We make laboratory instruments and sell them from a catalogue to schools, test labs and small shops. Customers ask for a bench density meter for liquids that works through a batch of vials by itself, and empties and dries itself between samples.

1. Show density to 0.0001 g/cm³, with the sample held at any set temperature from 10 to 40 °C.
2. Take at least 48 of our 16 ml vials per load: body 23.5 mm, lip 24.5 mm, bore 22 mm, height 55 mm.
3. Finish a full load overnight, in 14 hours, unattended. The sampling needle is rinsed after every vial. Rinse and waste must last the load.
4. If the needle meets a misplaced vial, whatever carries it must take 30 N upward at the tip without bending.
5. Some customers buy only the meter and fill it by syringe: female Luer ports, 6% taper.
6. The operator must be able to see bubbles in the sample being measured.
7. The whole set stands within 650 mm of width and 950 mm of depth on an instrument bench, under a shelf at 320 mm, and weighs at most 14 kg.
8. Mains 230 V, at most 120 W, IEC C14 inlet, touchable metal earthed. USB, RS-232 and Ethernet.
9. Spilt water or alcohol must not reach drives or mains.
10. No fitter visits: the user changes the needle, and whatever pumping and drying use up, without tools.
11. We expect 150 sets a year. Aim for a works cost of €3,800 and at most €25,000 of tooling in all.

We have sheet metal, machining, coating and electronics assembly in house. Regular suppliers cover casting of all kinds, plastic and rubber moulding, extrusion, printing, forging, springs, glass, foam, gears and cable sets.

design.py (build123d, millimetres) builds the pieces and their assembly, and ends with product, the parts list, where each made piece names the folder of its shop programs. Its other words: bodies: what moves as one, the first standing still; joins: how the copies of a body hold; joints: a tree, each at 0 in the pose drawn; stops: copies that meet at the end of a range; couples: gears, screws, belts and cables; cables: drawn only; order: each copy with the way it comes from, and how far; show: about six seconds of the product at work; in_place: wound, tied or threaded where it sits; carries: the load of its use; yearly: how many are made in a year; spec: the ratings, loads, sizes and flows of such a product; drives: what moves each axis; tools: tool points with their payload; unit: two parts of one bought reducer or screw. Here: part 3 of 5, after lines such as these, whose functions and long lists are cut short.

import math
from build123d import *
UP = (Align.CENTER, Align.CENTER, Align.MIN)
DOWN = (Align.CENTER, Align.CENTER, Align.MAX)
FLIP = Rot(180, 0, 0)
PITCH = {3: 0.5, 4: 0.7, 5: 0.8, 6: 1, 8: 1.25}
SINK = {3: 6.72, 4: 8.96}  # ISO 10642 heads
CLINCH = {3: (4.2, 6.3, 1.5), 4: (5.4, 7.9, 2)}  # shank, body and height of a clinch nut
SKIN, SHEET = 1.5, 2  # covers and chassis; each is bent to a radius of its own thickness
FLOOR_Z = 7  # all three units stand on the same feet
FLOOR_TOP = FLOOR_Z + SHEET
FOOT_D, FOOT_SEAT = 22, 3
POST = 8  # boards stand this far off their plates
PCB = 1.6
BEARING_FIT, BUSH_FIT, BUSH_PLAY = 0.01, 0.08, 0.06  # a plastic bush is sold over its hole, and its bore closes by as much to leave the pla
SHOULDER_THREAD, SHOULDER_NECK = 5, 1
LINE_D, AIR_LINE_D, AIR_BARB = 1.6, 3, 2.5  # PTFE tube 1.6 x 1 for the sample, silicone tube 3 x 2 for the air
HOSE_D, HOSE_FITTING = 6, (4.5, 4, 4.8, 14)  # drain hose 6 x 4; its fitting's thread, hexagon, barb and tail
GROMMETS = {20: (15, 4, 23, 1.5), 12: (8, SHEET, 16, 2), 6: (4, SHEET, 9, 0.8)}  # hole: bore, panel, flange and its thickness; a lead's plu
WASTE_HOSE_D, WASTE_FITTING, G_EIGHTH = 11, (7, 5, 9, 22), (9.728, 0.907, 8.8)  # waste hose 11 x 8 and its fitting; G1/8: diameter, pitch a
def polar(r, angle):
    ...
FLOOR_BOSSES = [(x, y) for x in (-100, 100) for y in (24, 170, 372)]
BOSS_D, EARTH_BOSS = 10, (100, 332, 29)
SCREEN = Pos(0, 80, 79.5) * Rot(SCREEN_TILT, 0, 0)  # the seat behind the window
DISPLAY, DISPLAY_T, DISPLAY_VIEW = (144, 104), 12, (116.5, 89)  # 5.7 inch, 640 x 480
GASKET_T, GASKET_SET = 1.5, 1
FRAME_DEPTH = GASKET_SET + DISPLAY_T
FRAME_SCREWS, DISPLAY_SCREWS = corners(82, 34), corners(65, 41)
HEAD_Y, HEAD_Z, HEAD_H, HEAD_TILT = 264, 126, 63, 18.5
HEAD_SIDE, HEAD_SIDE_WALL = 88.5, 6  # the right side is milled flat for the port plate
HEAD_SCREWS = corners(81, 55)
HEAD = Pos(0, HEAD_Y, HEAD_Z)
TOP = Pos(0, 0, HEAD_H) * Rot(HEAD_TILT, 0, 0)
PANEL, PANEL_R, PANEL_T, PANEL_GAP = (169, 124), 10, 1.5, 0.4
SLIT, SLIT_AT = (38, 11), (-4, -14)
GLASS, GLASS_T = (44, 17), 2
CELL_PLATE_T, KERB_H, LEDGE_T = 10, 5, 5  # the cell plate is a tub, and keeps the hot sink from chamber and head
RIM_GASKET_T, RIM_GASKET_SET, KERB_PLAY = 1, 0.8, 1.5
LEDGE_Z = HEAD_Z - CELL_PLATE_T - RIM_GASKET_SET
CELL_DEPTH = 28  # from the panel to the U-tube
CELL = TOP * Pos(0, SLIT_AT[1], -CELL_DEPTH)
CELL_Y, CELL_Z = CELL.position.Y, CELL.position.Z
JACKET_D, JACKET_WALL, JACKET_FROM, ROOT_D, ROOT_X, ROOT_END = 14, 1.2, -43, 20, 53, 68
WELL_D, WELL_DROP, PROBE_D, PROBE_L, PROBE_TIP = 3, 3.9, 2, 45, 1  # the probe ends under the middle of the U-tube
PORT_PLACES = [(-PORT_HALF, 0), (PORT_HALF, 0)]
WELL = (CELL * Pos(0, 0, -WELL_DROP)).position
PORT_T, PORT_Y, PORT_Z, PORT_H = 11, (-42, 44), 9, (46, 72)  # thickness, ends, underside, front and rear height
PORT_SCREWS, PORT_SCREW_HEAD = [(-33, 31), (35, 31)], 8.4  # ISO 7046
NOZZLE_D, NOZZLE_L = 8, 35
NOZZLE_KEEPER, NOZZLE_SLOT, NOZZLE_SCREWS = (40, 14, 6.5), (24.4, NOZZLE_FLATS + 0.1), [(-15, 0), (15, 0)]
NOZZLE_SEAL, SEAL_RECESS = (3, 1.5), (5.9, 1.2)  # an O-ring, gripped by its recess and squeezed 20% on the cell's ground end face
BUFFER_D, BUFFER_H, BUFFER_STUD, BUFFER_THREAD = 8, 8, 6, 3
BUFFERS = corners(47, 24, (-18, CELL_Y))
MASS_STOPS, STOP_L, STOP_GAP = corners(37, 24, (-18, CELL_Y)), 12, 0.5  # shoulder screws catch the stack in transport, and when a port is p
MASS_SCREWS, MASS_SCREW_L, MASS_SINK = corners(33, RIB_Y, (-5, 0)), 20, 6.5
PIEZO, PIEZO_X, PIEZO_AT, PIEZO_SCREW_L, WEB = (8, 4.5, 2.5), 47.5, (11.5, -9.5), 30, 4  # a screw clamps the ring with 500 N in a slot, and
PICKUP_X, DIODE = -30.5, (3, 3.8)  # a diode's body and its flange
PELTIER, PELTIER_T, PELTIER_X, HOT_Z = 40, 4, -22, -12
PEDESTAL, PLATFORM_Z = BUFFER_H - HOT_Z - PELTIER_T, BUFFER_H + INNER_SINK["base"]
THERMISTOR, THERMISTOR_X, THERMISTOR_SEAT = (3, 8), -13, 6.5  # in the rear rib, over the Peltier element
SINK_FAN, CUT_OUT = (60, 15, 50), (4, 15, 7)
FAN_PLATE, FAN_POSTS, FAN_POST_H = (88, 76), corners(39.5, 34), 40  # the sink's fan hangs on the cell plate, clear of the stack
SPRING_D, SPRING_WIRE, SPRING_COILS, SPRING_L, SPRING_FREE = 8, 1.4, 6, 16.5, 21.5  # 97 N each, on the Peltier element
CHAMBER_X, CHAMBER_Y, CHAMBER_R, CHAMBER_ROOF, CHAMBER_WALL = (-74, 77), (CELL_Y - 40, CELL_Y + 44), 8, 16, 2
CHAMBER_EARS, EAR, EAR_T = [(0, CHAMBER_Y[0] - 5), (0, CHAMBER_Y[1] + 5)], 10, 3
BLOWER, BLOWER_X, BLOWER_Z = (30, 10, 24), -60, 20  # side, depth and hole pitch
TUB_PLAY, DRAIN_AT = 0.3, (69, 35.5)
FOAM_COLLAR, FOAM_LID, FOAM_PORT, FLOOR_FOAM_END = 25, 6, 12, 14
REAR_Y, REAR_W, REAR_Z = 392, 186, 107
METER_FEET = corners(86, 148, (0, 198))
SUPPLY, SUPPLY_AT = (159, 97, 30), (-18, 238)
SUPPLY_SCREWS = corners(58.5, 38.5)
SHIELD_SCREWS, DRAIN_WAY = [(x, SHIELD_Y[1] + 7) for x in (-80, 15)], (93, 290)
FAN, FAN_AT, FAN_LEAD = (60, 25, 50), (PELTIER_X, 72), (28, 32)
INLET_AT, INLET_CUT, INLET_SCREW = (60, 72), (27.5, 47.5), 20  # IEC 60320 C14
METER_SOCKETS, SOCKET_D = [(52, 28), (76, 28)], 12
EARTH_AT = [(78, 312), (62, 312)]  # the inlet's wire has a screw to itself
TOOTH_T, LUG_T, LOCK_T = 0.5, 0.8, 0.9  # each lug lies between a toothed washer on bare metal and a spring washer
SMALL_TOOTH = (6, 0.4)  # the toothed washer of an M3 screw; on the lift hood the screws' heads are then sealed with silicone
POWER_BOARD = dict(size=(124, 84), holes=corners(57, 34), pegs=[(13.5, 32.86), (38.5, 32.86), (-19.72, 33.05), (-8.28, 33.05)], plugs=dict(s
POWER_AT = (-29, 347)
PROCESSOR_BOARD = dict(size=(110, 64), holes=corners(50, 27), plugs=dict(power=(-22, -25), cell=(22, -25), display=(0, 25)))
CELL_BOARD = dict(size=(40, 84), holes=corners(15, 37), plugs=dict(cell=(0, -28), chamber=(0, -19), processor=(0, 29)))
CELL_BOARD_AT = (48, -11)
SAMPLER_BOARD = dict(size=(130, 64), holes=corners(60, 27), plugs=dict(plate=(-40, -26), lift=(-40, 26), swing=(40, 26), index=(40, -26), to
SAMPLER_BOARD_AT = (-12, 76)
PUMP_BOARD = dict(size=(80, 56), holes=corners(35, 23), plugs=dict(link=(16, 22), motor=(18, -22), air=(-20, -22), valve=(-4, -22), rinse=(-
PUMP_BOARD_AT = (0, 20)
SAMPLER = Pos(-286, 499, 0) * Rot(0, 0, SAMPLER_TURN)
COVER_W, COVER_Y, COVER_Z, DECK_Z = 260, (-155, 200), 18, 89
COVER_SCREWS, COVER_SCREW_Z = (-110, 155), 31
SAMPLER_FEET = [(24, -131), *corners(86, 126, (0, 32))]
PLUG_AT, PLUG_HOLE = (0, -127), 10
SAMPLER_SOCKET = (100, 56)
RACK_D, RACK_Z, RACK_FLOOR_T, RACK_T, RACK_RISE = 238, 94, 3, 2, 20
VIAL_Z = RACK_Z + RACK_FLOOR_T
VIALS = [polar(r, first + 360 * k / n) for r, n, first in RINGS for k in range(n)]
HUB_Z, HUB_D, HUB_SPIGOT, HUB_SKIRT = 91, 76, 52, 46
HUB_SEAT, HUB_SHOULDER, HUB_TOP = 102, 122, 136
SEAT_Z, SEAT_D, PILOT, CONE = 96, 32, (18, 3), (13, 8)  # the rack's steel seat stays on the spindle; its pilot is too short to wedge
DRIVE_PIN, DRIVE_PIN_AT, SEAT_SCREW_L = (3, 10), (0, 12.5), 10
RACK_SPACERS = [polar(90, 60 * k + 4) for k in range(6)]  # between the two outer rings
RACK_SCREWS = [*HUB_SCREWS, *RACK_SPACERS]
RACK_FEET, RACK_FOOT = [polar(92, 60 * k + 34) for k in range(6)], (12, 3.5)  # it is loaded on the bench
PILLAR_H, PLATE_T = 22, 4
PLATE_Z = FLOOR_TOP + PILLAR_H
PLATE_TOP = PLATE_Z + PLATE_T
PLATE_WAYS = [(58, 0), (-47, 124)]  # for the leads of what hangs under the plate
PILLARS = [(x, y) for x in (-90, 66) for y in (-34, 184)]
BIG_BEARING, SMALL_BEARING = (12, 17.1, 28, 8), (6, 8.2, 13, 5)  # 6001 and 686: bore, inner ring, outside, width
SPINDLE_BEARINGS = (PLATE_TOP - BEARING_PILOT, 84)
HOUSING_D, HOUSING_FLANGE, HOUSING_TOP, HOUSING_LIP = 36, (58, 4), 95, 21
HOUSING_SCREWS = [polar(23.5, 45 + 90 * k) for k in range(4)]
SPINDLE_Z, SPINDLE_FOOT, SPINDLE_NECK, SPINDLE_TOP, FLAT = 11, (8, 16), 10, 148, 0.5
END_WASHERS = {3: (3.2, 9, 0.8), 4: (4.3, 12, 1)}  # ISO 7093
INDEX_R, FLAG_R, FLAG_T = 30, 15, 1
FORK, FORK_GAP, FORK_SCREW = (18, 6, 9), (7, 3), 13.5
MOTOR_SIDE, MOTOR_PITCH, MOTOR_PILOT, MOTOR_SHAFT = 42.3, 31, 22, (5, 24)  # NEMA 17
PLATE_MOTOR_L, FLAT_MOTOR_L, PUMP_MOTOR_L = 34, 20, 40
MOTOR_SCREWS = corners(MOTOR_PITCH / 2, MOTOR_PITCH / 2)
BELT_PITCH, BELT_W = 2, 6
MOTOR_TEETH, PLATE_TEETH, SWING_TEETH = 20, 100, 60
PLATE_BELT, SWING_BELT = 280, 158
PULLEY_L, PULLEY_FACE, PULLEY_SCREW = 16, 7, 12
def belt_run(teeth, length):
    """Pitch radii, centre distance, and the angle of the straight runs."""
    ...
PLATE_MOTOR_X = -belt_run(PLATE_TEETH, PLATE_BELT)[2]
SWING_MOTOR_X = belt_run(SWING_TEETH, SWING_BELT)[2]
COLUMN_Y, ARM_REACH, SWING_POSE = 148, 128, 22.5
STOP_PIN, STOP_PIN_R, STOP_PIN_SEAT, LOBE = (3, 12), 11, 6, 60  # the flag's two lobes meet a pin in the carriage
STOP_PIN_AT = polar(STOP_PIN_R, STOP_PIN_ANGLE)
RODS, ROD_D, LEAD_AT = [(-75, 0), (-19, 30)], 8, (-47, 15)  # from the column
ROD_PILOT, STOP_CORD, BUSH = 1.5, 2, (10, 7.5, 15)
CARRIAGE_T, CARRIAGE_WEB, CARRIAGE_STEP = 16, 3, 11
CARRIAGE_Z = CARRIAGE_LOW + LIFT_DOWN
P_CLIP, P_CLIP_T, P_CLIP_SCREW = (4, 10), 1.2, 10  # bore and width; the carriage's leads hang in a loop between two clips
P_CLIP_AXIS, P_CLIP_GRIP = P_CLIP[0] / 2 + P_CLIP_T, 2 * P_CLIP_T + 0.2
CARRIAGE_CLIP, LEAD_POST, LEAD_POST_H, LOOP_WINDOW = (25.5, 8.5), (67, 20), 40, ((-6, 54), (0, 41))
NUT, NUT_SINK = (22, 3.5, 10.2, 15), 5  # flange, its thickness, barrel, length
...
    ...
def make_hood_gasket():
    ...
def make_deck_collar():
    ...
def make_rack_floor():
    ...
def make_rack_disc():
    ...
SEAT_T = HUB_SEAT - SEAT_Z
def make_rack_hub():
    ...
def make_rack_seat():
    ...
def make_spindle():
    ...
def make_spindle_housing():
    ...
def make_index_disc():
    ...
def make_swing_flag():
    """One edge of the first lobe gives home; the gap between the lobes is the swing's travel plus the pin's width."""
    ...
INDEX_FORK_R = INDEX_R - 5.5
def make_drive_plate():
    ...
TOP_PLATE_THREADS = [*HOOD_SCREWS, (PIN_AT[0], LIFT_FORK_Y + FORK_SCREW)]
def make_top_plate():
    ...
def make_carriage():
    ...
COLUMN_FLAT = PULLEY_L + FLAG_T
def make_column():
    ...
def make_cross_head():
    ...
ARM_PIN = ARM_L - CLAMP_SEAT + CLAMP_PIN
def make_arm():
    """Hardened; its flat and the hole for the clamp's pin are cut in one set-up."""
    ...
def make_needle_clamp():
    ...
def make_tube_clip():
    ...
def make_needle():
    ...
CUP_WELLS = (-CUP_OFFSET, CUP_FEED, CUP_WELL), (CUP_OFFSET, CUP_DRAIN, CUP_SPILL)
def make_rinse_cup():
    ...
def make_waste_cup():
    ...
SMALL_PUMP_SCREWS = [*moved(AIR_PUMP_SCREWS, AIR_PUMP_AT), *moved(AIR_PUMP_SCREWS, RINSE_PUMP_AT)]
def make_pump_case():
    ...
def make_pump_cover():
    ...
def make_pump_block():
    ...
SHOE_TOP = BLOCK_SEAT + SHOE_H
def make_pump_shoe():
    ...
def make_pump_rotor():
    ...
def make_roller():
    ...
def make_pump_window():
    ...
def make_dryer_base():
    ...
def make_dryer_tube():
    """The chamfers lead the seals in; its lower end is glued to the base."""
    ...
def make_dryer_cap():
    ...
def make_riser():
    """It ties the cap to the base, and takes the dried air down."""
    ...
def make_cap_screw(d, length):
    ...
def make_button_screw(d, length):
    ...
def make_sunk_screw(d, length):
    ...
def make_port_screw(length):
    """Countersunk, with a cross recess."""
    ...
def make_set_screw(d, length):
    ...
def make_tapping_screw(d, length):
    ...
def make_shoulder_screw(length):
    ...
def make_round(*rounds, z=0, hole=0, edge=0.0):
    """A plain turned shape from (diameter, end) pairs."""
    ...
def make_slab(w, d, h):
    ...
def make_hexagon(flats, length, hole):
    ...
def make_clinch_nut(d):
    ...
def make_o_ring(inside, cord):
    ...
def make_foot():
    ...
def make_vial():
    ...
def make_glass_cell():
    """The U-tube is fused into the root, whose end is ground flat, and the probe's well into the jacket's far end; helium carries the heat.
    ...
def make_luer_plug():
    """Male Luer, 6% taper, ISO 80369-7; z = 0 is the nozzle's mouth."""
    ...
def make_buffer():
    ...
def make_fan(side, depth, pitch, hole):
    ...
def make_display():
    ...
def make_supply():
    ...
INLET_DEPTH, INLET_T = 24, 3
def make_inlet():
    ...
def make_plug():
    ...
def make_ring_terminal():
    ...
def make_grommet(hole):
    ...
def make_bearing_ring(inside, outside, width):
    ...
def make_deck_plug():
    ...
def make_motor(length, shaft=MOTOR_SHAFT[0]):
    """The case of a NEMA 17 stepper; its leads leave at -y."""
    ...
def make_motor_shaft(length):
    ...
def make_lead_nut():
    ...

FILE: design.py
BELT_BACK, BELT_LAND, BELT_TOOTH = 0.376, 0.254, [(0.216, 0.706), (0.481, 0.471), (0.68, 0)]  # GT2


def belt_phases(teeth, length):
    """The angles at which a tooth of the belt lies on the small and on the large pulley."""
    r1, r2, c, a = belt_run(teeth, length)
    past = (BELT_PITCH / 2 - c * math.cos(a)) % BELT_PITCH
    return math.degrees(math.pi / 2 - a + BELT_PITCH / 2 / r1), math.degrees(math.pi / 2 - a - past / r2)


def make_belt(teeth, length):
    r1, r2, c, a = belt_run(teeth, length)
    run, wrap = c * math.cos(a), r2 * (math.pi - 2 * a)

    def point(s, h):
        """s along the loop from the top of the small pulley, h outside the pitch line."""
        if s < run:
            return (r1 + h) * math.sin(a) + s * math.cos(a), (r1 + h) * math.cos(a) - s * math.sin(a)
        if s < run + wrap:
            t = math.pi / 2 - a - (s - run) / r2
            return c + (r2 + h) * math.cos(t), (r2 + h) * math.sin(t)
        s -= run + wrap
        if s < run:
            return c + (r2 + h) * math.sin(a) - s * math.cos(a), -(r2 + h) * math.cos(a) - s * math.sin(a)
        t = a - math.pi / 2 - (s - run) / r1
        return (r1 + h) * math.cos(t), (r1 + h) * math.sin(t)

    tooth = [(-u, depth) for u, depth in BELT_TOOTH[::-1]] + BELT_TOOTH
    inside = [point((k + 0.5) * BELT_PITCH + u, -BELT_LAND - depth) for k in range(length // BELT_PITCH) for u, depth in tooth]
    top1, top2 = point(0, BELT_BACK), point(run, BELT_BACK)
    with BuildPart() as belt:
        with BuildLine() as back:
            Line(top1, top2)
            ThreePointArc(top2, (c + r2 + BELT_BACK, 0), (top2[0], -top2[1]))
            Line((top2[0], -top2[1]), (top1[0], -top1[1]))
            ThreePointArc((top1[0], -top1[1]), (-r1 - BELT_BACK, 0), top1)
        extrude(Face(back.wire(), [Wire.make_polygon(inside)]), amount=BELT_W, dir=(0, 0, 1))
    return belt.part


def make_pulley(teeth, hole, phase=0, length=PULLEY_L):
    """Teeth below, hub above; the set screw lies along x."""
    tip = teeth * BELT_PITCH / (2 * math.pi) - BELT_LAND
    groove = [(tip, -0.65), (tip - 0.75, -0.4), (tip - 0.75, 0.4), (tip, 0.65)]
    rim = [polar(r, phase + 360 * k / teeth + math.degrees(u / tip)) for k in range(teeth) for r, u in groove]
    with BuildPart() as pulley:
        with Locations((0, 0, 0), (0, 0, 1 + PULLEY_FACE)):
            Cylinder(round(tip + 2), 1, align=UP)
        with BuildSketch(Plane.XY.offset(1)):
            Polygon(*rim, align=None)
        extrude(amount=PULLEY_FACE)
        with Locations((0, 0, 2 + PULLEY_FACE)):
            Cylinder(8, length - 2 - PULLEY_FACE, align=UP)
        with Locations((0, 0, length)):
            bore(hole, length)
        with Locations(on_side(0, PULLEY_SCREW, 8)):
            bore(3, 8)
    return pulley.part


def make_fork(lying=False):
    """A light fork with its mouth at x = 0; it hangs under z = 0."""
    length, thin, wide = FORK
    with BuildPart() as fork:
        with Locations((length / 2, 0, 0)):
            Box(length, *((wide, thin) if lying else (thin, wide)), align=DOWN)
        with Locations((0, 0, -(thin if lying else wide) / 2)):
            Box(2 * FORK_GAP[0], *((FORK_GAP[1], thin) if lying else (thin, FORK_GAP[1])), mode=Mode.SUBTRACT)
        with Locations((FORK_SCREW, 0, 0)):
            bore(3.2, wide)
    return fork.part


ROD_L = TOP_PLATE_Z - PLATE_TOP + ROD_PILOT


def make_guide_rod():
    with BuildPart() as rod:
        add(make_round((ROD_D, ROD_L), edge=0.5))
        with Locations(FLIP, Pos(0, 0, ROD_L)):
            bore(4, 10)
    return rod.part


def make_bush(shaft, size):
    d, length, flange = size
    return make_round((d + BUSH_FIT, 0), (flange, 1), z=1 - length, hole=shaft + BUSH_FIT + BUSH_PLAY)

def make_p_clip():
    """Drawn closed; the leads run along y, and the screw is at +x."""
    t, end = P_CLIP_T, P_CLIP_SCREW + 5
    with BuildPart() as clip:
        with BuildSketch(Plane.XZ):
            add(between((0, end), (0, P_CLIP_GRIP)))
            with Locations((0, P_CLIP_AXIS)):
                Circle(P_CLIP_AXIS)
                Circle(P_CLIP[0] / 2, mode=Mode.SUBTRACT)
            add(between((0, end), (t, P_CLIP_GRIP - t)), mode=Mode.SUBTRACT)
        extrude(amount=P_CLIP[1] / 2, both=True)
        fillet(clip.edges().filter_by(Axis.Z).group_by(Axis.X)[-1], 4)
        with Locations((P_CLIP_SCREW, 0, P_CLIP_GRIP)):
            bore(4.4, P_CLIP_GRIP)
    return clip.part


def make_hose_fitting(size, d, flats, hole):
    length, hexagon, barb, tail = size
    with BuildPart() as fitting:
        add(make_round((d, 0), (barb, hexagon + tail), z=-length, hole=hole))
        add(make_hexagon(flats, hexagon, hole))
    return fitting.part


def make_male_standoff(length):
    with BuildPart() as standoff:
        add(make_hexagon(5.5, length, 3))
        add(make_round((3, length - 6), z=-6))
    return standoff.part


def make_gel_bag():
    with BuildPart() as bag:
        add(make_round((DRYER_BORE - 0.5, 44), hole=RISER_D + 0.5))
        with Locations(FLIP):
            bore(LOCK_NUT[0] + 3, LOCK_NUT[1] + 0.5)
    return bag.part


def make_spring_pin():
    with BuildPart() as pin:
        add(make_round((2, CROSS_D), hole=1.2, edge=0.2))
        extrude(between(span(0.24), (-2, 0)), amount=CROSS_D, mode=Mode.SUBTRACT)
    return pin.part


def make_needle_sleeve():
    """As it is stretched over the needle and bent with the tube that runs through it."""
    with BuildPart() as sleeve:
        with BuildSketch():
            Circle(SLEEVE_D / 2)
            Circle(LINE_D / 2, mode=Mode.SUBTRACT)
        revolve(axis=Axis((SLEEVE_BEND, 0, 0), (0, 1, 0)), revolution_arc=SLEEVE_ANGLE)
        add(make_round((SLEEVE_D, 0), z=-SLEEVE_GRIP, hole=NEEDLE_D - 0.4))
    return sleeve.part


def make_waste_cap():
    hole, wall, skirt = WASTE_CAP
    with BuildPart() as cap:
        add(make_round((WASTE_D + 2 * wall, wall), z=-skirt, hole=hole, edge=0.5))
        bore(WASTE_D - 0.8, skirt)  # as sold: it is stretched over the cup
    return cap.part


def make_thumb_screw():
    with BuildPart() as knob:
        add(make_round((3, 0), (KNOB[0], KNOB[1]), z=-KNOB_SHANK, edge=0.4))
        with PolarLocations(KNOB[0] / 2 + 0.2, 18):
            Cylinder(0.45, KNOB[1], align=UP, mode=Mode.SUBTRACT)
    return knob.part


def make_pump_tube():
    with BuildLine() as path:
        Line((TUBE_R, -TUBE_LEG), (TUBE_R, 0))
        ThreePointArc((TUBE_R, 0), (0, TUBE_R), (-TUBE_R, 0))
        Line((-TUBE_R, 0), (-TUBE_R, -TUBE_LEG))
    with BuildPart() as tube:
        with BuildSketch(Plane.XZ.offset(TUBE_LEG)):
            with Locations((TUBE_R, 0)):
                Circle(TUBE_D / 2)
                Circle(TUBE_BORE / 2, mode=Mode.SUBTRACT)
        sweep(path=path.wire())
    return tube.part


VALVE, VALVE_COIL, VALVE_PORTS, BARB = (16, 26, 26), 36, (5, 13, 21), 6


def make_valve():
    with BuildPart() as valve:
        Box(*VALVE, align=UP)
        extrude(Pos(0, 0, 1) * between(span(VALVE[0]), (VALVE[1] / 2, VALVE_COIL), 2), amount=VALVE[2] - 2)
        for d, z in zip((AIR_BARB, 6, 6), VALVE_PORTS):  # air, pump and, common to both, the cell
            with Locations(Pos(0, -VALVE[1] / 2, z) * Rot(90, 0, 0)):
                Cylinder(d / 2, BARB, align=UP)
        with Locations(*[Pos(x, y, 0) * FLIP for x, y in VALVE_SCREWS]):
            bore(3, 6)
    return valve.part


def make_air_pump():
    length, width, height = AIR_PUMP
    with BuildPart() as pump:
        Box(length, width, 6, align=UP)
        with Locations((-length / 2 + 12, 0, 0)):
            Box(24, width, height, align=UP)
            with Locations((0, -7, height), (0, 7, height)):
                Cylinder(AIR_BARB / 2, BARB, align=UP)
        with Locations(on_side(0, height - 13, length / 2)):
            Cylinder(12, length - 20, align=DOWN)
        with Locations(*[Pos(x, y, 0) * FLIP for x, y in AIR_PUMP_SCREWS]):
            bore(3, 5)
    return pump.part


def make_jar(d, height, neck_d):
    r, neck, mouth, shoulder = d / 2, neck_d / 2, 0.45 * neck_d, height - NECK_H
    with BuildPart() as jar:
        revolve(half_section([(r - 3, 0), (r, 3), (r, shoulder - 6), (neck, shoulder), (neck, height)], [(0, 0), (0, 1.2), (r - 3.5, 1.2), (r - 1.2, 3.5), (r - 1.2, shoulder - 6.8), (mouth, shoulder - 0.5), (mouth, height)]), Axis.Z)
    return jar.part


def make_jar_lid(neck_d, ways):
    with BuildPart() as lid:
        add(make_round((neck_d + 4, LID_T), z=2 - NECK_H, edge=1))
        bore(neck_d, NECK_H)
        for place, d in ways:
            with Locations((*place, LID_T)):
                bore(d + 0.2, LID_T)
    return lid.part


def make_float_switch():
    d, below, above = FLOAT_STEM
    return make_round((d + 3, 1 - below), (FLOAT[0], 1 - below + FLOAT[1]), (d, -3), (d + 6, 0), (d, above), z=-below)


# ================================================================ places
def to_rear(x, z, y=REAR_Y):
    return Pos(x, y, z) * Rot(-90, 0, 0)


def to_front(x, z, y):
    return Pos(x, y, z) * Rot(90, 0, 0)


def on_wall(at):
    """On the pump unit's right wall: x to the rear, y up, z outward."""
    return UNIT * Location(Plane((UNIT_W / 2, *at), (0, 1, 0), (1, 0, 0)))


def on_arm(reach):
    """On the arm's line, with z pointing away from the column."""
    return SWING * to_front(0, ARM_Z, -reach)


def at(frame, places, z=0, turn=Location()):
    return [frame * Pos(x, y, z) * turn for x, y in places]


def toothed(places, t=TOOTH_T):
    """The places of a row of screws, the first of which has a toothed washer under its head, for the earth."""
    return [places[0] * Pos(0, 0, t), *places[1:]]


BENCH = Location()
PLATFORM = HEAD * Pos(0, CELL_Y, BUFFER_H)
COUNTER = HEAD * Pos(0, CELL_Y, CELL_Z)
ROOT = HEAD * on_cell(ROOT_END)
NOZZLES = at(ROOT, PORT_PLACES)
LIGHTS = [COUNTER * place for place in (*PICKUP, LAMP)]
THERMISTOR_MOUTH = PLATFORM * Pos(*THERMISTOR_AT) * Rot(-90, 0, 0)
EARTHS = [*at(BENCH, EARTH_AT, FLOOR_TOP), Pos(*EARTH_BOSS) * FLIP * Rot(0, 0, 90)]
LUGS = [p * Pos(0, 0, TOOTH_T) for p in EARTHS]
HOT_SIDE = HEAD * Pos(PELTIER_X, CELL_Y, HOT_Z) * FLIP
FAN_SEAT = HEAD * Pos(PELTIER_X, CELL_Y, -CELL_PLATE_T - FAN_POST_H) * FLIP
OUTER_CUT_OUT, INNER_CUT_OUT = (PELTIER_X + (FINS_W + CUT_OUT[0]) / 2, CELL_Y, -30), (-1, CELL_Y + 25, PLATFORM_Z)
DRAIN = HEAD * Pos(*DRAIN_AT, -CELL_PLATE_T) * FLIP
POWER = Pos(*POWER_AT, FLOOR_TOP + POST)
PROCESSOR = SCREEN * Pos(0, 0, -FRAME_DEPTH - SHEET - POST) * FLIP
SENSING = HEAD * Pos(*CELL_BOARD_AT, -CELL_PLATE_T - POST) * FLIP
CONTROL = SAMPLER * Pos(*SAMPLER_BOARD_AT, PLATE_TOP + POST)
DRIVER = UNIT * Pos(*PUMP_BOARD_AT, FLOOR_TOP + POST)
STACK = SAMPLER * Pos(0, COLUMN_Y, 0)
CARRIAGE = STACK * Pos(0, 0, CARRIAGE_Z)
SWING = STACK * Rot(0, 0, SWING_POSE)
CLIP_SEAT = CARRIAGE * Location(Plane((CARRIAGE_STEP, *CARRIAGE_CLIP), (0, -1, 0), (1, 0, 0))), STACK * Pos(*LEAD_POST, PLATE_TOP + LEAD_POST_H) * Rot(0, 0, -90)
RINSE = SAMPLER * CUP_PLACE
RINSE_FITTINGS = [RINSE * on_side(0, z, CUP_FLAT) for _, z, _ in CUP_WELLS]
DUMP = SAMPLER * WASTE_PLACE
DUMP_FITTING = DUMP * on_side(0, WASTE_OUTLET, WASTE_FLAT[0])
JAR_TOP = Pos(*JAR_AT, JAR_H)
FLOAT_SEAT = JAR_TOP * Pos(*JAR_WAYS["float"][0])
RINSE_GROMMETS = [UNIT * Pos(-UNIT_W / 2, y, z) * Rot(0, -90, 0) for y, z in RINSE_WAYS]
SHAFT_ENDS = {4: SAMPLER * Pos(0, 0, SPINDLE_Z) * FLIP, 3: SWING * Pos(0, 0, COLUMN_Z) * FLIP}
PLATE_ROTOR = SAMPLER * Pos(PLATE_MOTOR_X, 0, SPINDLE_Z) * Rot(0, 0, belt_phases(PLATE_TEETH, PLATE_BELT)[0] - 90)
SWING_ROTOR = STACK * Pos(SWING_MOTOR_X, 0, COLUMN_Z) * Rot(0, 0, belt_phases(SWING_TEETH, SWING_BELT)[0] - 90)
LIFT_MOTOR = STACK * Pos(*LEAD_AT, PLATE_Z)
PUMP, VALVE_SEAT = on_wall(PUMP_AT), on_wall(VALVE_AT)
DRYER = UNIT * Pos(*DRYER_AT, UNIT_H)
ROLLER_PLACES = [polar(ROLLER_R, 360 * k / ROLLERS) for k in range(ROLLERS)]
PUMP_FITTINGS = [PUMP * to_front(side * TUBE_R, TUBE_Z, BLOCK_Y[0]) for side in (-1, 1)]
DRYER_FITTINGS = at(DRYER, [(0, 0), DRYER_PORT], turn=FLIP)
SOCKETS = [*[(to_rear(x, z), SHEET) for x, z in METER_SOCKETS], (SAMPLER * to_rear(*SAMPLER_SOCKET, COVER_Y[1]), SKIN), (on_wall(UNIT_SOCKET), SHEET)]
FEET = [*at(BENCH, METER_FEET, FLOOR_Z), *at(SAMPLER, SAMPLER_FEET, FLOOR_Z), *at(UNIT, UNIT_FEET, FLOOR_Z)]
COVER_SIDES = [SAMPLER * Pos(side * COVER_W / 2, y, COVER_SCREW_Z) * Rot(0, side * 90, 0) for side in (-1, 1) for y in COVER_SCREWS]
COVER_SIDES += [UNIT * Pos(x, side * UNIT_D / 2, UNIT_SCREW_Z) * Rot(-side * 90, 0, 0) for side in (-1, 1) for x in (-UNIT_SCREW_X, UNIT_SCREW_X)]
BOARDS = [(POWER, POWER_BOARD), (PROCESSOR, PROCESSOR_BOARD), (DRIVER, PUMP_BOARD), (SENSING, CELL_BOARD), (CONTROL, SAMPLER_BOARD)]
CLAMP_SCREW_L = PLATFORM_Z + SPRING_L - HOT_Z
HEAD_SEATS, PILLAR_SEATS = at(HEAD, HEAD_SCREWS, LEDGE_Z - LEDGE_T - HEAD_Z, FLIP), at(SAMPLER, PILLARS, FLOOR_Z, FLIP)
DRYER_SEATS, HOOD_SEATS = at(DRYER, DRYER_SCREWS, -SKIN, FLIP), at(STACK, HOOD_SCREWS, HOOD_TOP)
FAN_HOOD_SEATS = [to_rear(x, z, REAR_Y + SKIN) for x, z in REAR_NUTS[:2]]
EARTHED = [HEAD_SEATS, COVER_SIDES[:4], COVER_SIDES[4:], DRYER_SEATS, PILLAR_SEATS]  # the first screw of each bites through the paint
NEEDLE_AXIS = SWING * Pos(0, -ARM_REACH)
LOOP = NEEDLE_AXIS * Pos(0, 0, NEEDLE_Z + NEEDLE_L) * Rot(0, 0, SLEEVE_TURN)
SLEEVE_L = CARRIAGE_Z + CARRIAGE_T - 2 * SMALL_BEARING[3] - COLUMN_Z - COLUMN_FLAT

if __name__ == "__main__":
    foot, vial, spring, roller, nozzle, rod = make_foot(), make_vial(), make_spring(), make_roller(), make_nozzle(), make_guide_rod()
    rack_disc, glass, buffer, plug, luer_plug = make_rack_disc(), make_slab(*GLASS, GLASS_T), make_buffer(), make_plug(), make_luer_plug()
    ring_terminal, rack_spacer = make_ring_terminal(), make_hexagon(5.5, RACK_RISE - RACK_T, 3)
    button3 = {n: make_button_screw(3, n) for n in (5, 6, 8, 10, 12, 16)}
    button4 = {n: make_button_screw(4, n) for n in (6, 8, 10)}
    nut3, nut4, set3, sunk3 = make_clinch_nut(3), make_clinch_nut(4), make_set_screw(3, 4), make_sunk_screw(3, 10)
    cap3, cap4 = {n: make_cap_screw(3, n) for n in (6, 18, MASS_SCREW_L)}, {n: make_cap_screw(4, n) for n in (25, PIEZO_SCREW_L)}
    posts = {t: make_round((CLINCH[3][0], POST + t), hole=3) for t in (SHEET, PLATE_T)}
    rings = {b: (make_bearing_ring(b[0], b[1], b[3]), make_bearing_ring(b[1] + 0.2, b[2], b[3])) for b in (BIG_BEARING, SMALL_BEARING)}
    diode, fork, bush, stop = make_round((DIODE[0], 0), (DIODE[1], 1), z=-2.8), make_fork(), make_bush(ROD_D, BUSH), make_o_ring(ROD_D - 0.5, STOP_CORD)
    socket, socket_nut = make_round((SOCKET_D, 0), (15, 2), (SOCKET_D, 8.5), z=-10), make_hexagon(14, 2.5, SOCKET_D)
    pulley, pillar, pin = make_pulley(MOTOR_TEETH, MOTOR_SHAFT[0]), make_hexagon(7, PILLAR_H, 4), make_round((ROLLER_PIN, 12), edge=0.3)
    pump_fitting = make_round((2, -12), (5, 0), (8, 3), (6, 3 + BARB), z=-18, hole=1.2)
    dryer_fitting, seal = make_round((5, 0), (8, 4), (AIR_BARB, 4 + BARB), z=-FITTING_THREAD, hole=1.6), make_o_ring(*SEAL)
    clamp_screw, stop_screw = make_shoulder_screw(CLAMP_SCREW_L), make_shoulder_screw(STOP_L)
    rim_gasket, nozzle_seal, cell_standoff, hose_fitting, p_clip = make_rim_gasket(), make_o_ring(*NOZZLE_SEAL), make_male_standoff(POST), make_hose_fitting(HOSE_FITTING, 5, 8, 2.5), make_p_clip()
    tooth_washer, lock_washer = make_round((8, TOOTH_T), hole=4.3), make_round((7.6, LOCK_T), hole=4.1)
    small_tooth = make_round(SMALL_TOOTH, hole=3.2)
    end_washers = {d: make_round((outside, t), hole=hole) for d, (hole, outside, t) in END_WASHERS.items()}
    rack_foot = make_round((RACK_FOOT[0], 0), z=-RACK_FOOT[1], edge=0.5)
    stud, shoe_nut, window_screw = make_round((4, 0), z=-STUD_L, edge=0.4), make_round((8, 5.2), (16, 9.2), hole=4), make_round((3, 0), (6, 5), (12, 7.5), z=-8, edge=0.3)
    small_pump, spring_pin, fan_post, nozzle_screw = make_air_pump(), make_spring_pin(), make_male_standoff(FAN_POST_H), make_sunk_screw(3, 12)
    fan_screw, blower_screw, port_screw = make_tapping_screw(4.8, 9.5), make_tapping_screw(2.9, 13), make_port_screw(16)
    inlet_screw = make_sunk_screw(3, 8)
    grommets = {hole: make_grommet(hole) for hole in GROMMETS}
    assembly = Compound(children=[
        make_meter_body(),  # Meter body-1
        HEAD * make_head(),  # Head-1
        *[p * cap4[25] for p in toothed(HEAD_SEATS)],  # Head screw
        *[HEAD * Pos(0, 0, z - (RIM_GASKET_T + RIM_GASKET_SET) / 2) * rim_gasket for z in (0, -CELL_PLATE_T)],  # Rim gasket
        HEAD * TOP * Pos(0, 0, -PANEL_T) * make_blue_panel(),  # Blue panel-1
        *[HEAD * CELL * Pos(SLIT_AT[0], 0, z) * glass for z in (CELL_DEPTH - PANEL_T - GLASS_T, CHAMBER_ROOF)],  # Sight glass
        HEAD * Pos(HEAD_SIDE, 0, 0) * make_port_plate(),  # Port plate-1
        *[HEAD * on_side(y, z, HEAD_SIDE + PORT_T - (SINK[4] - PORT_SCREW_HEAD) / 2) * port_screw for y, z in PORT_SCREWS],  # Port screw
        *[p * nozzle for p in NOZZLES],  # Nozzle
        *[p * Pos(0, 0, SEAL_RECESS[1] / 2) * nozzle_seal for p in NOZZLES],  # Nozzle seal
        ROOT * make_nozzle_keeper(),  # Nozzle keeper-1
        *[p * nozzle_screw for p in at(ROOT, NOZZLE_SCREWS, NOZZLE_KEEPER[2])],  # Nozzle screw
        *[p * Pos(0, 0, NOZZLE_L) * luer_plug for p in NOZZLES],  # Luer plug
        HEAD * make_cell_plate(),  # Cell plate-1
        *[p * hose_fitting for p in (DRAIN, RINSE_FITTINGS[1])],  # Drain fitting
        *[p * grommets[20] for p in at(SAMPLER, PLATE_WAYS, PLATE_TOP)],  # Grommet
        *[p * grommets[12] for p in (to_rear(*FAN_LEAD), Pos(*DRAIN_WAY, FLOOR_TOP), on_wall(VALVE_LEAD))],  # Lead grommet
        *[p * grommets[6] for p in (on_wall(AIR_WAY), *RINSE_GROMMETS)],  # Small grommet
        HOT_SIDE * make_outer_sink(),  # Outer sink-1
        *[p * fan_post for p in at(FAN_SEAT, FAN_POSTS, -FAN_POST_H)],  # Fan post
        FAN_SEAT * make_fan_plate(),  # Fan plate-1
        *[p * button3[6] for p in at(FAN_SEAT, FAN_POSTS, SKIN)],  # Fan plate screw
        *[p * nut3 for p in at(FAN_SEAT, SINK_FAN_SCREWS, turn=FLIP)],  # Sink fan nut
        FAN_SEAT * Pos(0, 0, SKIN) * make_fan(*SINK_FAN, 3.5),  # Sink fan-1
        *[p * cap3[18] for p in at(FAN_SEAT, SINK_FAN_SCREWS, SKIN + SINK_FAN[1])],  # Sink fan screw
        HEAD * Pos(*OUTER_CUT_OUT) * Pos(0, 0, -CUT_OUT[2] / 2) * make_slab(*CUT_OUT),  # Thermal cut-out-1
        HEAD * Pos(*INNER_CUT_OUT) * make_slab(CUT_OUT[1], CUT_OUT[2], CUT_OUT[0]),  # Chamber cut-out-1
        HOT_SIDE * FLIP * make_slab(PELTIER, PELTIER, PELTIER_T),  # Peltier element-1
        HOT_SIDE * FLIP * make_peltier_collar(),  # Peltier collar-1
        PLATFORM * make_inner_sink(),  # Inner sink-1
        THERMISTOR_MOUTH * Pos(0, 0, -THERMISTOR_SEAT) * make_round(THERMISTOR),  # Sink thermistor-1
        *[p * spring for p in at(HEAD, CLAMP_SCREWS, PLATFORM_Z)],  # Spring
        *[p * clamp_screw for p in at(HEAD, CLAMP_SCREWS, PLATFORM_Z + SPRING_L)],  # Clamp screw
        *[p * buffer for p in at(HEAD, BUFFERS)],  # Buffer
        *[p * cap3[6] for p in at(HEAD, BUFFERS, PLATFORM_Z)],  # Buffer screw
        *[p * stop_screw for p in at(HEAD, MASS_STOPS, STOP_L)],  # Stop screw
        COUNTER * make_counter_mass(),  # Counter mass-1
        *[p * cap3[MASS_SCREW_L] for p in at(COUNTER, MASS_SCREWS)],  # Mass screw
        HEAD * CELL * make_glass_cell(),  # Glass cell-1
        COUNTER * on_side(*PIEZO_AT, PIEZO_X) * make_round((PIEZO[0], PIEZO[2]), hole=PIEZO[1]),  # Piezo exciter-1
        COUNTER * on_side(*PIEZO_AT, ROOT_END) * cap4[PIEZO_SCREW_L],  # Piezo screw-1
        HEAD * on_side(WELL.Y, WELL.Z, PROBE_TIP - PROBE_L) * make_round((PROBE_D, PROBE_L)),  # Temperature probe-1
        LIGHTS[0] * diode,  # Pickup emitter-1
        LIGHTS[1] * diode,  # Pickup detector-1
        HEAD * make_air_chamber(),  # Air chamber-1
        *[p * button3[8] for p in at(HEAD, CHAMBER_EARS, KERB_H + EAR_T)],  # Chamber screw
        HEAD * on_side(CELL_Y, BLOWER_Z, BLOWER_X) * make_fan(*BLOWER, 2.4),  # Circulation fan-1
        *[HEAD * Pos(BLOWER_X - 5, y, z) * Rot(0, -90, 0) * blower_screw for y, z in BLOWER_SCREWS],  # Blower screw
        LIGHTS[2] * diode,  # Sight lamp-1
        HEAD * make_floor_foam(),  # Floor foam-1
        HEAD * Pos(0, 0, KERB_H) * make_collar_foam(),  # Collar foam-1
        HEAD * on_cell(HEAD_SIDE - FOAM_PORT) * make_port_foam(),  # Port foam-1
        HEAD * CELL * Pos(0, 0, CHAMBER_ROOF) * make_lid_foam(),  # Lid foam-1
        SCREEN * make_display_gasket(),  # Display gasket-1
        SCREEN * Pos(0, 0, -GASKET_SET) * make_display(),  # Display-1
        SCREEN * Pos(0, 0, -GASKET_SET - 1) * make_slab(*DISPLAY_VIEW, 1),  # Touch screen-1
        SCREEN * Pos(0, 0, -FRAME_DEPTH) * make_display_frame(),  # Display frame-1
        *[p * button3[8] for p in at(SCREEN, FRAME_SCREWS, -FRAME_DEPTH - SHEET, FLIP)],  # Frame screw
        *[p * button3[6] for p in at(SCREEN, DISPLAY_SCREWS, -FRAME_DEPTH - SHEET, FLIP)],  # Display screw
        make_meter_chassis(),  # Meter chassis-1
        *[p * button4[10] for p in at(BENCH, FLOOR_BOSSES, FLOOR_Z, FLIP)],  # Chassis screw
        Pos(*SUPPLY_AT, FLOOR_TOP) * make_supply(),  # Power supply-1
        *[p * button3[5] for p in at(BENCH, moved(SUPPLY_SCREWS, SUPPLY_AT), FLOOR_Z, FLIP)],  # Supply screw
        make_supply_shield(),  # Supply shield-1
        *[p * button3[6] for p in at(BENCH, SHIELD_SCREWS, FLOOR_TOP + SKIN)],  # Shield screw
        *[p * nut3 for p in at(BENCH, SHIELD_SCREWS, FLOOR_Z, FLIP)],  # Shield nut
        to_rear(*INLET_AT) * make_inlet(),  # Mains inlet-1
        *[to_rear(x, z, REAR_Y + INLET_T) * inlet_screw for x, z in REAR_NUTS[2:]],  # Inlet screw
        to_rear(*FAN_AT) * make_fan(*FAN, 4.3),  # Exhaust fan-1
        *[to_front(x, z, REAR_Y - SHEET) * fan_screw for x, z in FAN_SCREWS],  # Fan screw
        to_rear(*FAN_AT) * make_fan_hood(),  # Fan hood-1
        *[p * button3[6] for p in toothed(FAN_HOOD_SEATS, SMALL_TOOTH[1])],  # Fan hood screw
        *[to_front(x, z, REAR_Y - SHEET) * nut3 for x, z in REAR_NUTS],  # Rear nut
        *[p * nut4 for p in at(BENCH, EARTH_AT, FLOOR_Z, FLIP)],  # Earth nut
        *[p * tooth_washer for p in (*EARTHS, *[seats[0] for seats in EARTHED])],  # Toothed washer
        *[p * small_tooth for p in (HOOD_SEATS[0], FAN_HOOD_SEATS[0])],  # Small toothed washer
        *[p * ring_terminal for p in LUGS],  # Earth terminal
        *[p * Pos(0, 0, LUG_T) * lock_washer for p in LUGS],  # Spring washer
        *[p * Pos(0, 0, LUG_T + LOCK_T) * button4[8] for p in LUGS],  # Earth screw
        POWER * make_power_board(),  # Power board-1
        PROCESSOR * make_processor_board(),  # Processor board-1
        DRIVER * make_pump_board(),  # Pump board-1
        SENSING * make_cell_board(),  # Cell board-1
        CONTROL * make_sampler_board(),  # Sampler board-1
        *[p * posts[SHEET] for place, board in BOARDS[:3] for p in at(place, board["holes"], -POST - SHEET)],  # Short standoff
        *[p * cell_standoff for p in at(SENSING, CELL_BOARD["holes"], -POST)],  # Cell standoff
        *[p * posts[PLATE_T] for p in at(CONTROL, SAMPLER_BOARD["holes"], -POST - PLATE_T)],  # Long standoff
        *[p * button3[6] for place, board in BOARDS for p in at(place, board["holes"], PCB)],  # Board screw
        *[p * socket for p, _ in SOCKETS],  # Link socket
        *[p * Pos(0, 0, -t) * FLIP * socket_nut for p, t in SOCKETS],  # Socket nut
        *[p * plug for p, _ in SOCKETS],  # Link plug
        *[p * foot for p in FEET],  # Foot
        *[p * Pos(0, 0, SHEET) * nut4 for p in FEET],  # Foot nut
        *[p * Pos(0, 0, -FOOT_SEAT) * FLIP * button4[8] for p in FEET],  # Foot screw
        SAMPLER * make_plinth(),  # Plinth-1
        SAMPLER * make_sampler_cover(),  # Sampler cover-1
        *[p * Pos(0, 0, -SKIN - SHEET) * FLIP * nut4 for p in COVER_SIDES],  # Cover nut
        *[p * button4[6] for p in toothed(COVER_SIDES[:4]) + toothed(COVER_SIDES[4:])],  # Cover screw

        SAMPLER * Pos(*PLUG_AT, DECK_Z) * make_deck_plug(),  # Deck plug-1
        RINSE * make_rinse_cup(),  # Rinse cup-1
        RINSE_FITTINGS[0] * dryer_fitting,  # Rinse fitting-1
        DUMP * make_waste_cup(),  # Waste cup-1
        DUMP * Pos(0, 0, WASTE_H) * make_waste_cap(),  # Waste cap-1
        DUMP_FITTING * make_hose_fitting(WASTE_FITTING, G_EIGHTH[0], 14, WASTE_THROAT[0]),  # Waste fitting-1
        *[p * button3[8] for p in at(RINSE, CUP_SCREWS, -SKIN, FLIP) + at(DUMP, WASTE_SCREWS, -SKIN, FLIP)],  # Cup screw
        STACK * Pos(0, 0, DECK_Z) * make_hood_gasket(),  # Hood gasket-1
        SAMPLER * Pos(0, 0, DECK_Z) * make_deck_collar(),  # Deck collar-1
        SAMPLER * Pos(0, 0, PLATE_Z) * make_drive_plate(),  # Drive plate-1
        *[p * pillar for p in at(SAMPLER, PILLARS, FLOOR_TOP)],  # Pillar
        *[p * button4[10] for p in at(SAMPLER, PILLARS, PLATE_TOP) + toothed(PILLAR_SEATS)],  # Pillar screw
        SAMPLER * Pos(0, 0, PLATE_TOP) * make_spindle_housing(),  # Spindle housing-1
        *[p * button4[8] for p in at(SAMPLER, HOUSING_SCREWS, PLATE_TOP + HOUSING_FLANGE[1])],  # Housing screw
        *[SAMPLER * Pos(0, 0, z) * rings[BIG_BEARING][0] for z in SPINDLE_BEARINGS],  # Spindle bearing inner ring
        *[SAMPLER * Pos(0, 0, z) * rings[BIG_BEARING][1] for z in SPINDLE_BEARINGS],  # Spindle bearing outer ring
        SAMPLER * Pos(0, 0, SPINDLE_Z) * make_spindle(),  # Spindle-1
        SAMPLER * Pos(0, 0, SPINDLE_Z + SPINDLE_FOOT[1] - FLAG_T) * make_index_disc(),  # Index disc-1
        SAMPLER * Pos(0, 0, SPINDLE_Z) * make_pulley(PLATE_TEETH, SPINDLE_FOOT[0], belt_phases(PLATE_TEETH, PLATE_BELT)[1], SPINDLE_FOOT[1] - FLAG_T),  # Plate pulley-1
        SHAFT_ENDS[4] * end_washers[4],  # Spindle washer-1
        SHAFT_ENDS[4] * Pos(0, 0, END_WASHERS[4][2]) * button4[8],  # Spindle screw-1
        SAMPLER * Pos(PLATE_MOTOR_X, 0, PLATE_TOP) * FLIP * make_motor(PLATE_MOTOR_L),  # Plate motor-1
        PLATE_ROTOR * Pos(0, 0, MOTOR_SHAFT[1]) * FLIP * make_motor_shaft(PLATE_MOTOR_L),  # Plate motor shaft-1
        SAMPLER * Pos(PLATE_MOTOR_X, 0, SPINDLE_Z + 1.5) * make_belt(PLATE_TEETH, PLATE_BELT),  # Plate belt-1
        *[p * pulley for p in (PLATE_ROTOR, SWING_ROTOR)],  # Motor pulley
        *[p * on_side(0, PULLEY_SCREW, d / 2 - FLAT + 4) * set3 for p, d in ((PLATE_ROTOR, MOTOR_SHAFT[0]), (SWING_ROTOR, MOTOR_SHAFT[0]), (SAMPLER * Pos(0, 0, SPINDLE_Z), SPINDLE_FOOT[0]), (SWING * Pos(0, 0, COLUMN_Z), SMALL_BEARING[0]))],  # Pulley screw
        *[p * button3[8] for p in at(SAMPLER * Pos(PLATE_MOTOR_X, 0, PLATE_Z), MOTOR_SCREWS, turn=FLIP) + at(LIFT_MOTOR, MOTOR_SCREWS, PLATE_T)],  # Motor screw
        *[p * fork for p in (SAMPLER * Pos(INDEX_FORK_R, 0, PLATE_Z), CARRIAGE * Pos(0, SWING_FORK_R, 0) * Rot(0, 0, 90))],  # Light fork
        *[p * FLIP * button3[12] for p in (SAMPLER * Pos(INDEX_FORK_R + FORK_SCREW, 0, PLATE_Z - FORK[2]), CARRIAGE * Pos(0, SWING_FORK_R + FORK_SCREW, -FORK[2]))],  # Fork screw
        SAMPLER * Pos(0, 0, SEAT_Z) * make_rack_seat(),  # Rack seat-1
        SAMPLER * on_side(0, SEAT_Z + SEAT_T / 2, SPINDLE_NECK / 2 - FLAT + SEAT_SCREW_L) * make_set_screw(3, SEAT_SCREW_L),  # Seat screw-1
        SAMPLER * Pos(*DRIVE_PIN_AT, SEAT_Z) * make_round(DRIVE_PIN, edge=0.3),  # Drive pin-1
        SAMPLER * Pos(0, 0, HUB_Z) * make_rack_hub(),  # Rack hub-1
        SAMPLER * Pos(0, 0, HUB_TOP) * make_round((12, 7.8), (24, 13.8), hole=6),  # Rack nut-1
        SAMPLER * Pos(0, 0, RACK_Z) * make_rack_floor(),  # Rack floor-1
        *[p * rack_foot for p in at(SAMPLER, RACK_FEET, RACK_Z)],  # Rack foot
        *[SAMPLER * Pos(0, 0, z) * rack_disc for z in (VIAL_Z, VIAL_Z + RACK_RISE)],  # Rack disc
        *[p * rack_spacer for p in at(SAMPLER, RACK_SPACERS, VIAL_Z + RACK_T)],  # Rack spacer
        *[p * button3[12] for p in at(SAMPLER, RACK_SCREWS, RACK_Z, FLIP)],  # Rack floor screw
        *[p * button3[10] for p in at(SAMPLER, RACK_SCREWS, VIAL_Z + RACK_RISE + RACK_T)],  # Rack screw
        *[p * vial for p in at(SAMPLER, VIALS, VIAL_Z)],  # Vial
        LIFT_MOTOR * make_motor(FLAT_MOTOR_L, ROD_D),  # Lift motor-1
        LIFT_MOTOR * make_round((ROD_D, 100), z=2.1 - FLAT_MOTOR_L, edge=0.8),  # Lead screw-1
        CARRIAGE * Pos(*LEAD_AT, NUT_SINK) * make_lead_nut(),  # Lead nut-1
        *[p * button3[16] for p in at(CARRIAGE, moved(NUT_SCREWS, LEAD_AT), CARRIAGE_T)],  # Nut screw
        *[p * rod for p in at(STACK, RODS, PLATE_TOP - ROD_PILOT)],  # Guide rod
        *[p * button4[10] for p in at(STACK, RODS, PLATE_Z, FLIP)],  # Rod foot screw
        *[p * button4[10] for p in at(STACK, RODS, TOP_PLATE_Z + TOP_PLATE_T - TOP_SINK[1])],  # Rod top screw
        *[p * stop for z in (PLATE_TOP + STOP_CORD / 2, TOP_PLATE_Z - STOP_CORD / 2) for p in at(STACK, RODS, z)],  # Stop ring
        CARRIAGE * make_carriage(),  # Carriage-1
        *[p * bush for p in at(CARRIAGE, RODS, turn=FLIP) + at(CARRIAGE, RODS, CARRIAGE_T)],  # Rod bush
        CARRIAGE * Pos(PIN_AT[0], PIN_AT[1] - PIN_SEAT, PIN_AT[2]) * Rot(-90, 0, 0) * make_round((2, 20), edge=0.2),  # Flag pin-1
        CARRIAGE * Pos(*STOP_PIN_AT, STOP_PIN_SEAT - STOP_PIN[1]) * pin,  # Stop pin-1
        *[p * Pos(-P_CLIP_SCREW, 0) * p_clip for p in CLIP_SEAT],  # Lead clip
        *[p * Pos(0, 0, P_CLIP_GRIP) * button4[8] for p in CLIP_SEAT],  # Clip screw
        STACK * Pos(*LEAD_POST, PLATE_TOP) * make_hexagon(7, LEAD_POST_H, 4),  # Lead post-1
        STACK * Pos(*LEAD_POST, PLATE_Z) * FLIP * button4[10],  # Post screw-1
        STACK * Pos(0, 0, TOP_PLATE_Z) * make_top_plate(),  # Top plate-1
        STACK * Pos(0, 0, TOP_PLATE_Z) * FLIP * make_bush(COLUMN_D, COLUMN_BUSH),  # Column bush-1
        STACK * Pos(*TOP_PLATE_THREADS[-1], TOP_PLATE_Z - FORK_SPACER) * make_round((6, FORK_SPACER), hole=3.2),  # Fork spacer-1
        STACK * Pos(PIN_AT[0], LIFT_FORK_Y, TOP_PLATE_Z - FORK_SPACER) * Rot(0, 0, 90) * make_fork(lying=True),  # Lift fork-1
        STACK * Pos(*TOP_PLATE_THREADS[-1], TOP_PLATE_Z - FORK_SPACER - FORK[1]) * FLIP * button3[12],  # Lift fork screw-1
        STACK * Pos(0, 0, HOOD_TOP) * make_lift_hood(),  # Lift hood-1
        STACK * Pos(0, 0, HOOD_TOP) * make_round(COLUMN_WIPER, hole=COLUMN_D),  # Column wiper-1
        *[p * button3[6] for p in toothed(HOOD_SEATS, SMALL_TOOTH[1])],  # Hood screw
        CARRIAGE * Pos(SWING_MOTOR_X, 0, CARRIAGE_WEB) * FLIP * make_motor(FLAT_MOTOR_L),  # Swing motor-1
        SWING_ROTOR * Pos(0, 0, MOTOR_SHAFT[1]) * FLIP * make_motor_shaft(FLAT_MOTOR_L),  # Swing motor shaft-1
        *[p * button3[6] for p in at(CARRIAGE * Pos(SWING_MOTOR_X, 0, 0), MOTOR_SCREWS, turn=FLIP)],  # Swing motor screw
        STACK * Pos(SWING_MOTOR_X, 0, COLUMN_Z + 1.5) * Rot(0, 0, 180) * make_belt(SWING_TEETH, SWING_BELT),  # Swing belt-1
        *[CARRIAGE * Pos(0, 0, CARRIAGE_T - k * SMALL_BEARING[3]) * rings[SMALL_BEARING][0] for k in (1, 2)],  # Column bearing inner ring
        *[CARRIAGE * Pos(0, 0, CARRIAGE_T - k * SMALL_BEARING[3]) * rings[SMALL_BEARING][1] for k in (1, 2)],  # Column bearing outer ring
        *[p * button4[6] for p in at(CARRIAGE, KEEPERS, CARRIAGE_T)],  # Keeper screw
        SWING * Pos(0, 0, COLUMN_Z) * make_column(),  # Column-1
        SWING * Pos(0, 0, COLUMN_Z + COLUMN_FLAT) * make_round((8, SLEEVE_L), hole=6.1),  # Spacer sleeve-1
        SWING * Pos(0, 0, COLUMN_Z + PULLEY_L) * make_swing_flag(),  # Swing flag-1
        SWING * Pos(0, 0, COLUMN_Z) * make_pulley(SWING_TEETH, SMALL_BEARING[0], belt_phases(SWING_TEETH, SWING_BELT)[1] - SWING_POSE),  # Swing pulley-1
        SHAFT_ENDS[3] * end_washers[3],  # Column washer-1
        SHAFT_ENDS[3] * Pos(0, 0, END_WASHERS[3][2]) * button3[8],  # Column screw-1
        SWING * Pos(0, 0, CROSS_Z) * make_cross_head(),  # Cross head-1
        *[p * spring_pin for p in (SWING * on_side(0, CROSS_PIN_Z, -CROSS_D / 2), SWING * Pos(0, -ARM_FROM - ARM_PIN, ARM_Z - CLAMP_D / 2))],  # Cross pin
        SWING * Pos(0, 0, ARM_Z + ARM_D / 2 - FLAT + ARM_SCREW_L) * make_set_screw(4, ARM_SCREW_L),  # Arm screw-1
        on_arm(ARM_FROM) * Rot(0, 0, 90) * make_arm(),  # Arm-1
        on_arm(CLIP_AT) * make_tube_clip(),  # Tube clip-1
        on_arm(ARM_REACH - CLAMP_NEEDLE) * make_needle_clamp(),  # Needle clamp-1
        on_arm(ARM_REACH + NEEDLE_D / 2 + KNOB_SHANK) * make_thumb_screw(),  # Thumb screw-1
        NEEDLE_AXIS * Pos(0, 0, NEEDLE_Z) * make_needle(),  # Needle-1
        NEEDLE_AXIS * Pos(0, 0, ARM_Z + CLAMP_D / 2 - COLLAR_SEAT) * make_round(NEEDLE_COLLAR, hole=NEEDLE_D),  # Needle collar-1
        LOOP * make_needle_sleeve(),  # Needle sleeve-1
        UNIT * make_pump_case(),  # Pump case-1
        UNIT * make_pump_cover(),  # Pump cover-1
        PUMP * Pos(0, 0, -SHEET) * make_motor(PUMP_MOTOR_L),  # Pump motor-1
        PUMP * Pos(0, 0, -SHEET) * Rot(0, 0, 90) * make_motor_shaft(PUMP_MOTOR_L),  # Pump motor shaft-1
        PUMP * make_pump_block(),  # Pump block-1
        *[p * sunk3 for p in at(PUMP, MOTOR_SCREWS, BLOCK_BACK)],  # Block screw
        PUMP * Pos(0, 0, ROTOR_Z) * Rot(0, 0, 90) * make_pump_rotor(),  # Pump rotor-1
        PUMP * Rot(0, 0, 90) * on_side(0, ROTOR_Z + ROTOR_SCREW_Z, MOTOR_SHAFT[0] / 2 - FLAT + 4) * set3,  # Rotor screw-1
        *[p * roller for p in at(PUMP, ROLLER_PLACES, TUBE_Z - ROLLER_L / 2)],  # Roller
        *[p * pin for p in at(PUMP, ROLLER_PLACES, TUBE_Z - 6)],  # Roller pin
        PUMP * Pos(0, 0, TUBE_Z) * make_pump_tube(),  # Pump tube-1
        *[p * pump_fitting for p in PUMP_FITTINGS],  # Pump connector
        PUMP * Pos(0, 0, TUBE_Z - SHOE_T / 2) * make_pump_shoe(),  # Pump shoe-1
        *[PUMP * to_rear(side * SHOE_SCREW, TUBE_Z, BLOCK_SEAT - STUD_SEAT + STUD_L) * stud for side in (-1, 1)],  # Shoe screw
        *[PUMP * to_rear(side * SHOE_SCREW, TUBE_Z, SHOE_TOP) * shoe_nut for side in (-1, 1)],  # Shoe nut
        PUMP * Pos(0, 0, BLOCK_T) * make_pump_window(),  # Pump window-1
        *[p * window_screw for p in at(PUMP, WINDOW_SCREWS, BLOCK_T + RACK_T)],  # Window screw
        VALVE_SEAT * make_valve(),  # Valve-1
        *[p * button3[6] for p in at(VALVE_SEAT, VALVE_SCREWS, -SHEET, FLIP)],  # Valve screw
        UNIT * Pos(*AIR_PUMP_AT, FLOOR_TOP) * small_pump,  # Air pump-1
        UNIT * Pos(*RINSE_PUMP_AT, FLOOR_TOP) * small_pump,  # Rinse pump-1
        *[p * button3[6] for p in at(UNIT, SMALL_PUMP_SCREWS, FLOOR_Z, FLIP)],  # Air pump screw
        DRYER * make_dryer_base(),  # Dryer base-1
        *[p * button4[8] for p in toothed(DRYER_SEATS)],  # Dryer screw
        *[p * dryer_fitting for p in DRYER_FITTINGS],  # Dryer fitting
        DRYER * Pos(0, 0, DRYER_BASE_T + DRYER_SPIGOT - RISER_THREAD) * make_riser(),  # Riser-1
        DRYER * Pos(0, 0, DRYER_BASE_T + DRYER_SPIGOT) * make_hexagon(*LOCK_NUT, RISER_D),  # Riser nut-1
        *[DRYER * Pos(0, 0, DRYER_BASE_T + z) * seal for z in (DRYER_SPIGOT / 2, DRYER_TUBE_L - DRYER_SPIGOT / 2)],  # Dryer seal
        DRYER * Pos(0, 0, DRYER_BASE_T) * make_dryer_tube(),  # Dryer tube-1
        DRYER * Pos(0, 0, DRYER_BASE_T + DRYER_SPIGOT) * make_gel_bag(),  # Silica gel-1
        DRYER * Pos(0, 0, DRYER_BASE_T + DRYER_TUBE_L) * make_dryer_cap(),  # Dryer cap-1
        Pos(*JAR_AT) * make_jar(JAR_D, JAR_H, JAR_NECK),  # Waste jar-1
        JAR_TOP * make_jar_lid(JAR_NECK, JAR_WAYS.values()),  # Jar lid-1
        FLOAT_SEAT * make_float_switch(),  # Float switch-1
        FLOAT_SEAT * Pos(0, 0, LID_T) * make_hexagon(*FLOAT_NUT, FLOAT_STEM[0]),  # Float nut-1
        Pos(*BOTTLE_AT) * make_jar(BOTTLE_D, BOTTLE_H, BOTTLE_NECK),  # Rinse bottle-1
        Pos(*BOTTLE_AT, BOTTLE_H) * make_jar_lid(BOTTLE_NECK, [((x, 0), AIR_LINE_D) for x in (0, 15)]),  # Bottle lid-1
    ])


# ================================================================ product
def n(name, first=1, last=None):
    """Copies of a piece: n(name) the first, n(name, 2) the second, n(name, 1, 4) the first four."""
    return [f"{name}-{k}" for k in range(first, (last or first) + 1)]


def one(*names):
    return [f"{name}-1" for name in names]


def spot(frame, *point):
    return [round(v, 3) for v in (frame * Pos(*point or (0, 0, 0))).position]


def way(frame, *vector):
    return [round(v, 6) for v in (frame * Pos(*vector)).position - frame.position]


def made(name, material, finish, **more):
    return {name: {"folder": name.lower().replace(" ", "_"), "material": material, "finish": finish, **more}}


def bought(name, sold_as, material, finish, grams, **more):
    return {name: {"bought": sold_as, "material": material, "finish": finish, "grams": grams, **more}}


def standard(sold_as, *names):
    return {name: {"bought": sold_as, **({"material": "stainless steel 304", "finish": "stainless steel"} if sold_as.startswith("ISO") else {})} for name in names}


def thread(d, start, end, male=False, pitch=None):
    return {"male": male, "d": d, "pitch": pitch or PITCH[d], "from": list(start), "to": list(end)}


def threads(d, places, z0, z1):
    return [thread(d, (x, y, z0), (x, y, z1)) for x, y in places]


def stepper(name, sold_as, grams, shaft):
    return {**bought(name, sold_as, "laminated steel", "black paint", grams, threads=threads(3, MOTOR_SCREWS, 0, -4.5)), **bought(shaft, sold_as, "stainless steel 303", "ground steel", 38 if "screw" in shaft else 7)}


def gt2(name, teeth, hole, grams):
    return bought(name, f"timing pulley GT2, {teeth} teeth, 6 mm belt, bore {hole}", "aluminium 6061", "aluminium", grams, threads=[thread(3, (hole / 2, 0, PULLEY_SCREW), (8, 0, PULLEY_SCREW))])


def shoulder(name, length):
    return bought(name, f"shoulder screw 4 x {length:g}, M3", "stainless steel 304", "stainless steel", 1 + length / 10, threads=[thread(3, (0, 0, -length - SHOULDER_NECK), (0, 0, -length - SHOULDER_THREAD), True)])


def male_standoff(name, length, grams):
    return bought(name, f"hexagon standoff M3 x {length}, male-female, 5.5 across flats", "brass", "nickel", grams, threads=[thread(3, (0, 0, 0), (0, 0, -6), True), thread(3, (0, 0, length), (0, 0, length - 6))])


def neck_thread(d, z, male=False):
    return [thread(d, (0, 0, z), (0, 0, z + 2 - NECK_H), male, 3)]


def joined(how, firsts, seconds):
    """Each of the first with its own of the second, or with the only one."""
    return [[a, seconds[k % len(seconds)], how] for k, a in enumerate(firsts)]


def put(copies, frame=BENCH, vector=(0, 0, 1), travel=260):
    return {"put": copies, "from": way(frame, *vector), "travel": travel}


def below(copies, frame=BENCH):
    return put(copies, frame, (0, 0, -1))


def group(name, first, *steps_):
    return {"group": name, "steps": [{"put": first}, *steps_]}


def feet(first, last):
    return [put(n("Foot nut", first, last)), below(n("Foot", first, last)), below(n("Foot screw", first, last))]


def link_socket(k):
    return [put(n("Link socket", k), SOCKETS[k - 1][0]), below(n("Socket nut", k), SOCKETS[k - 1][0])]
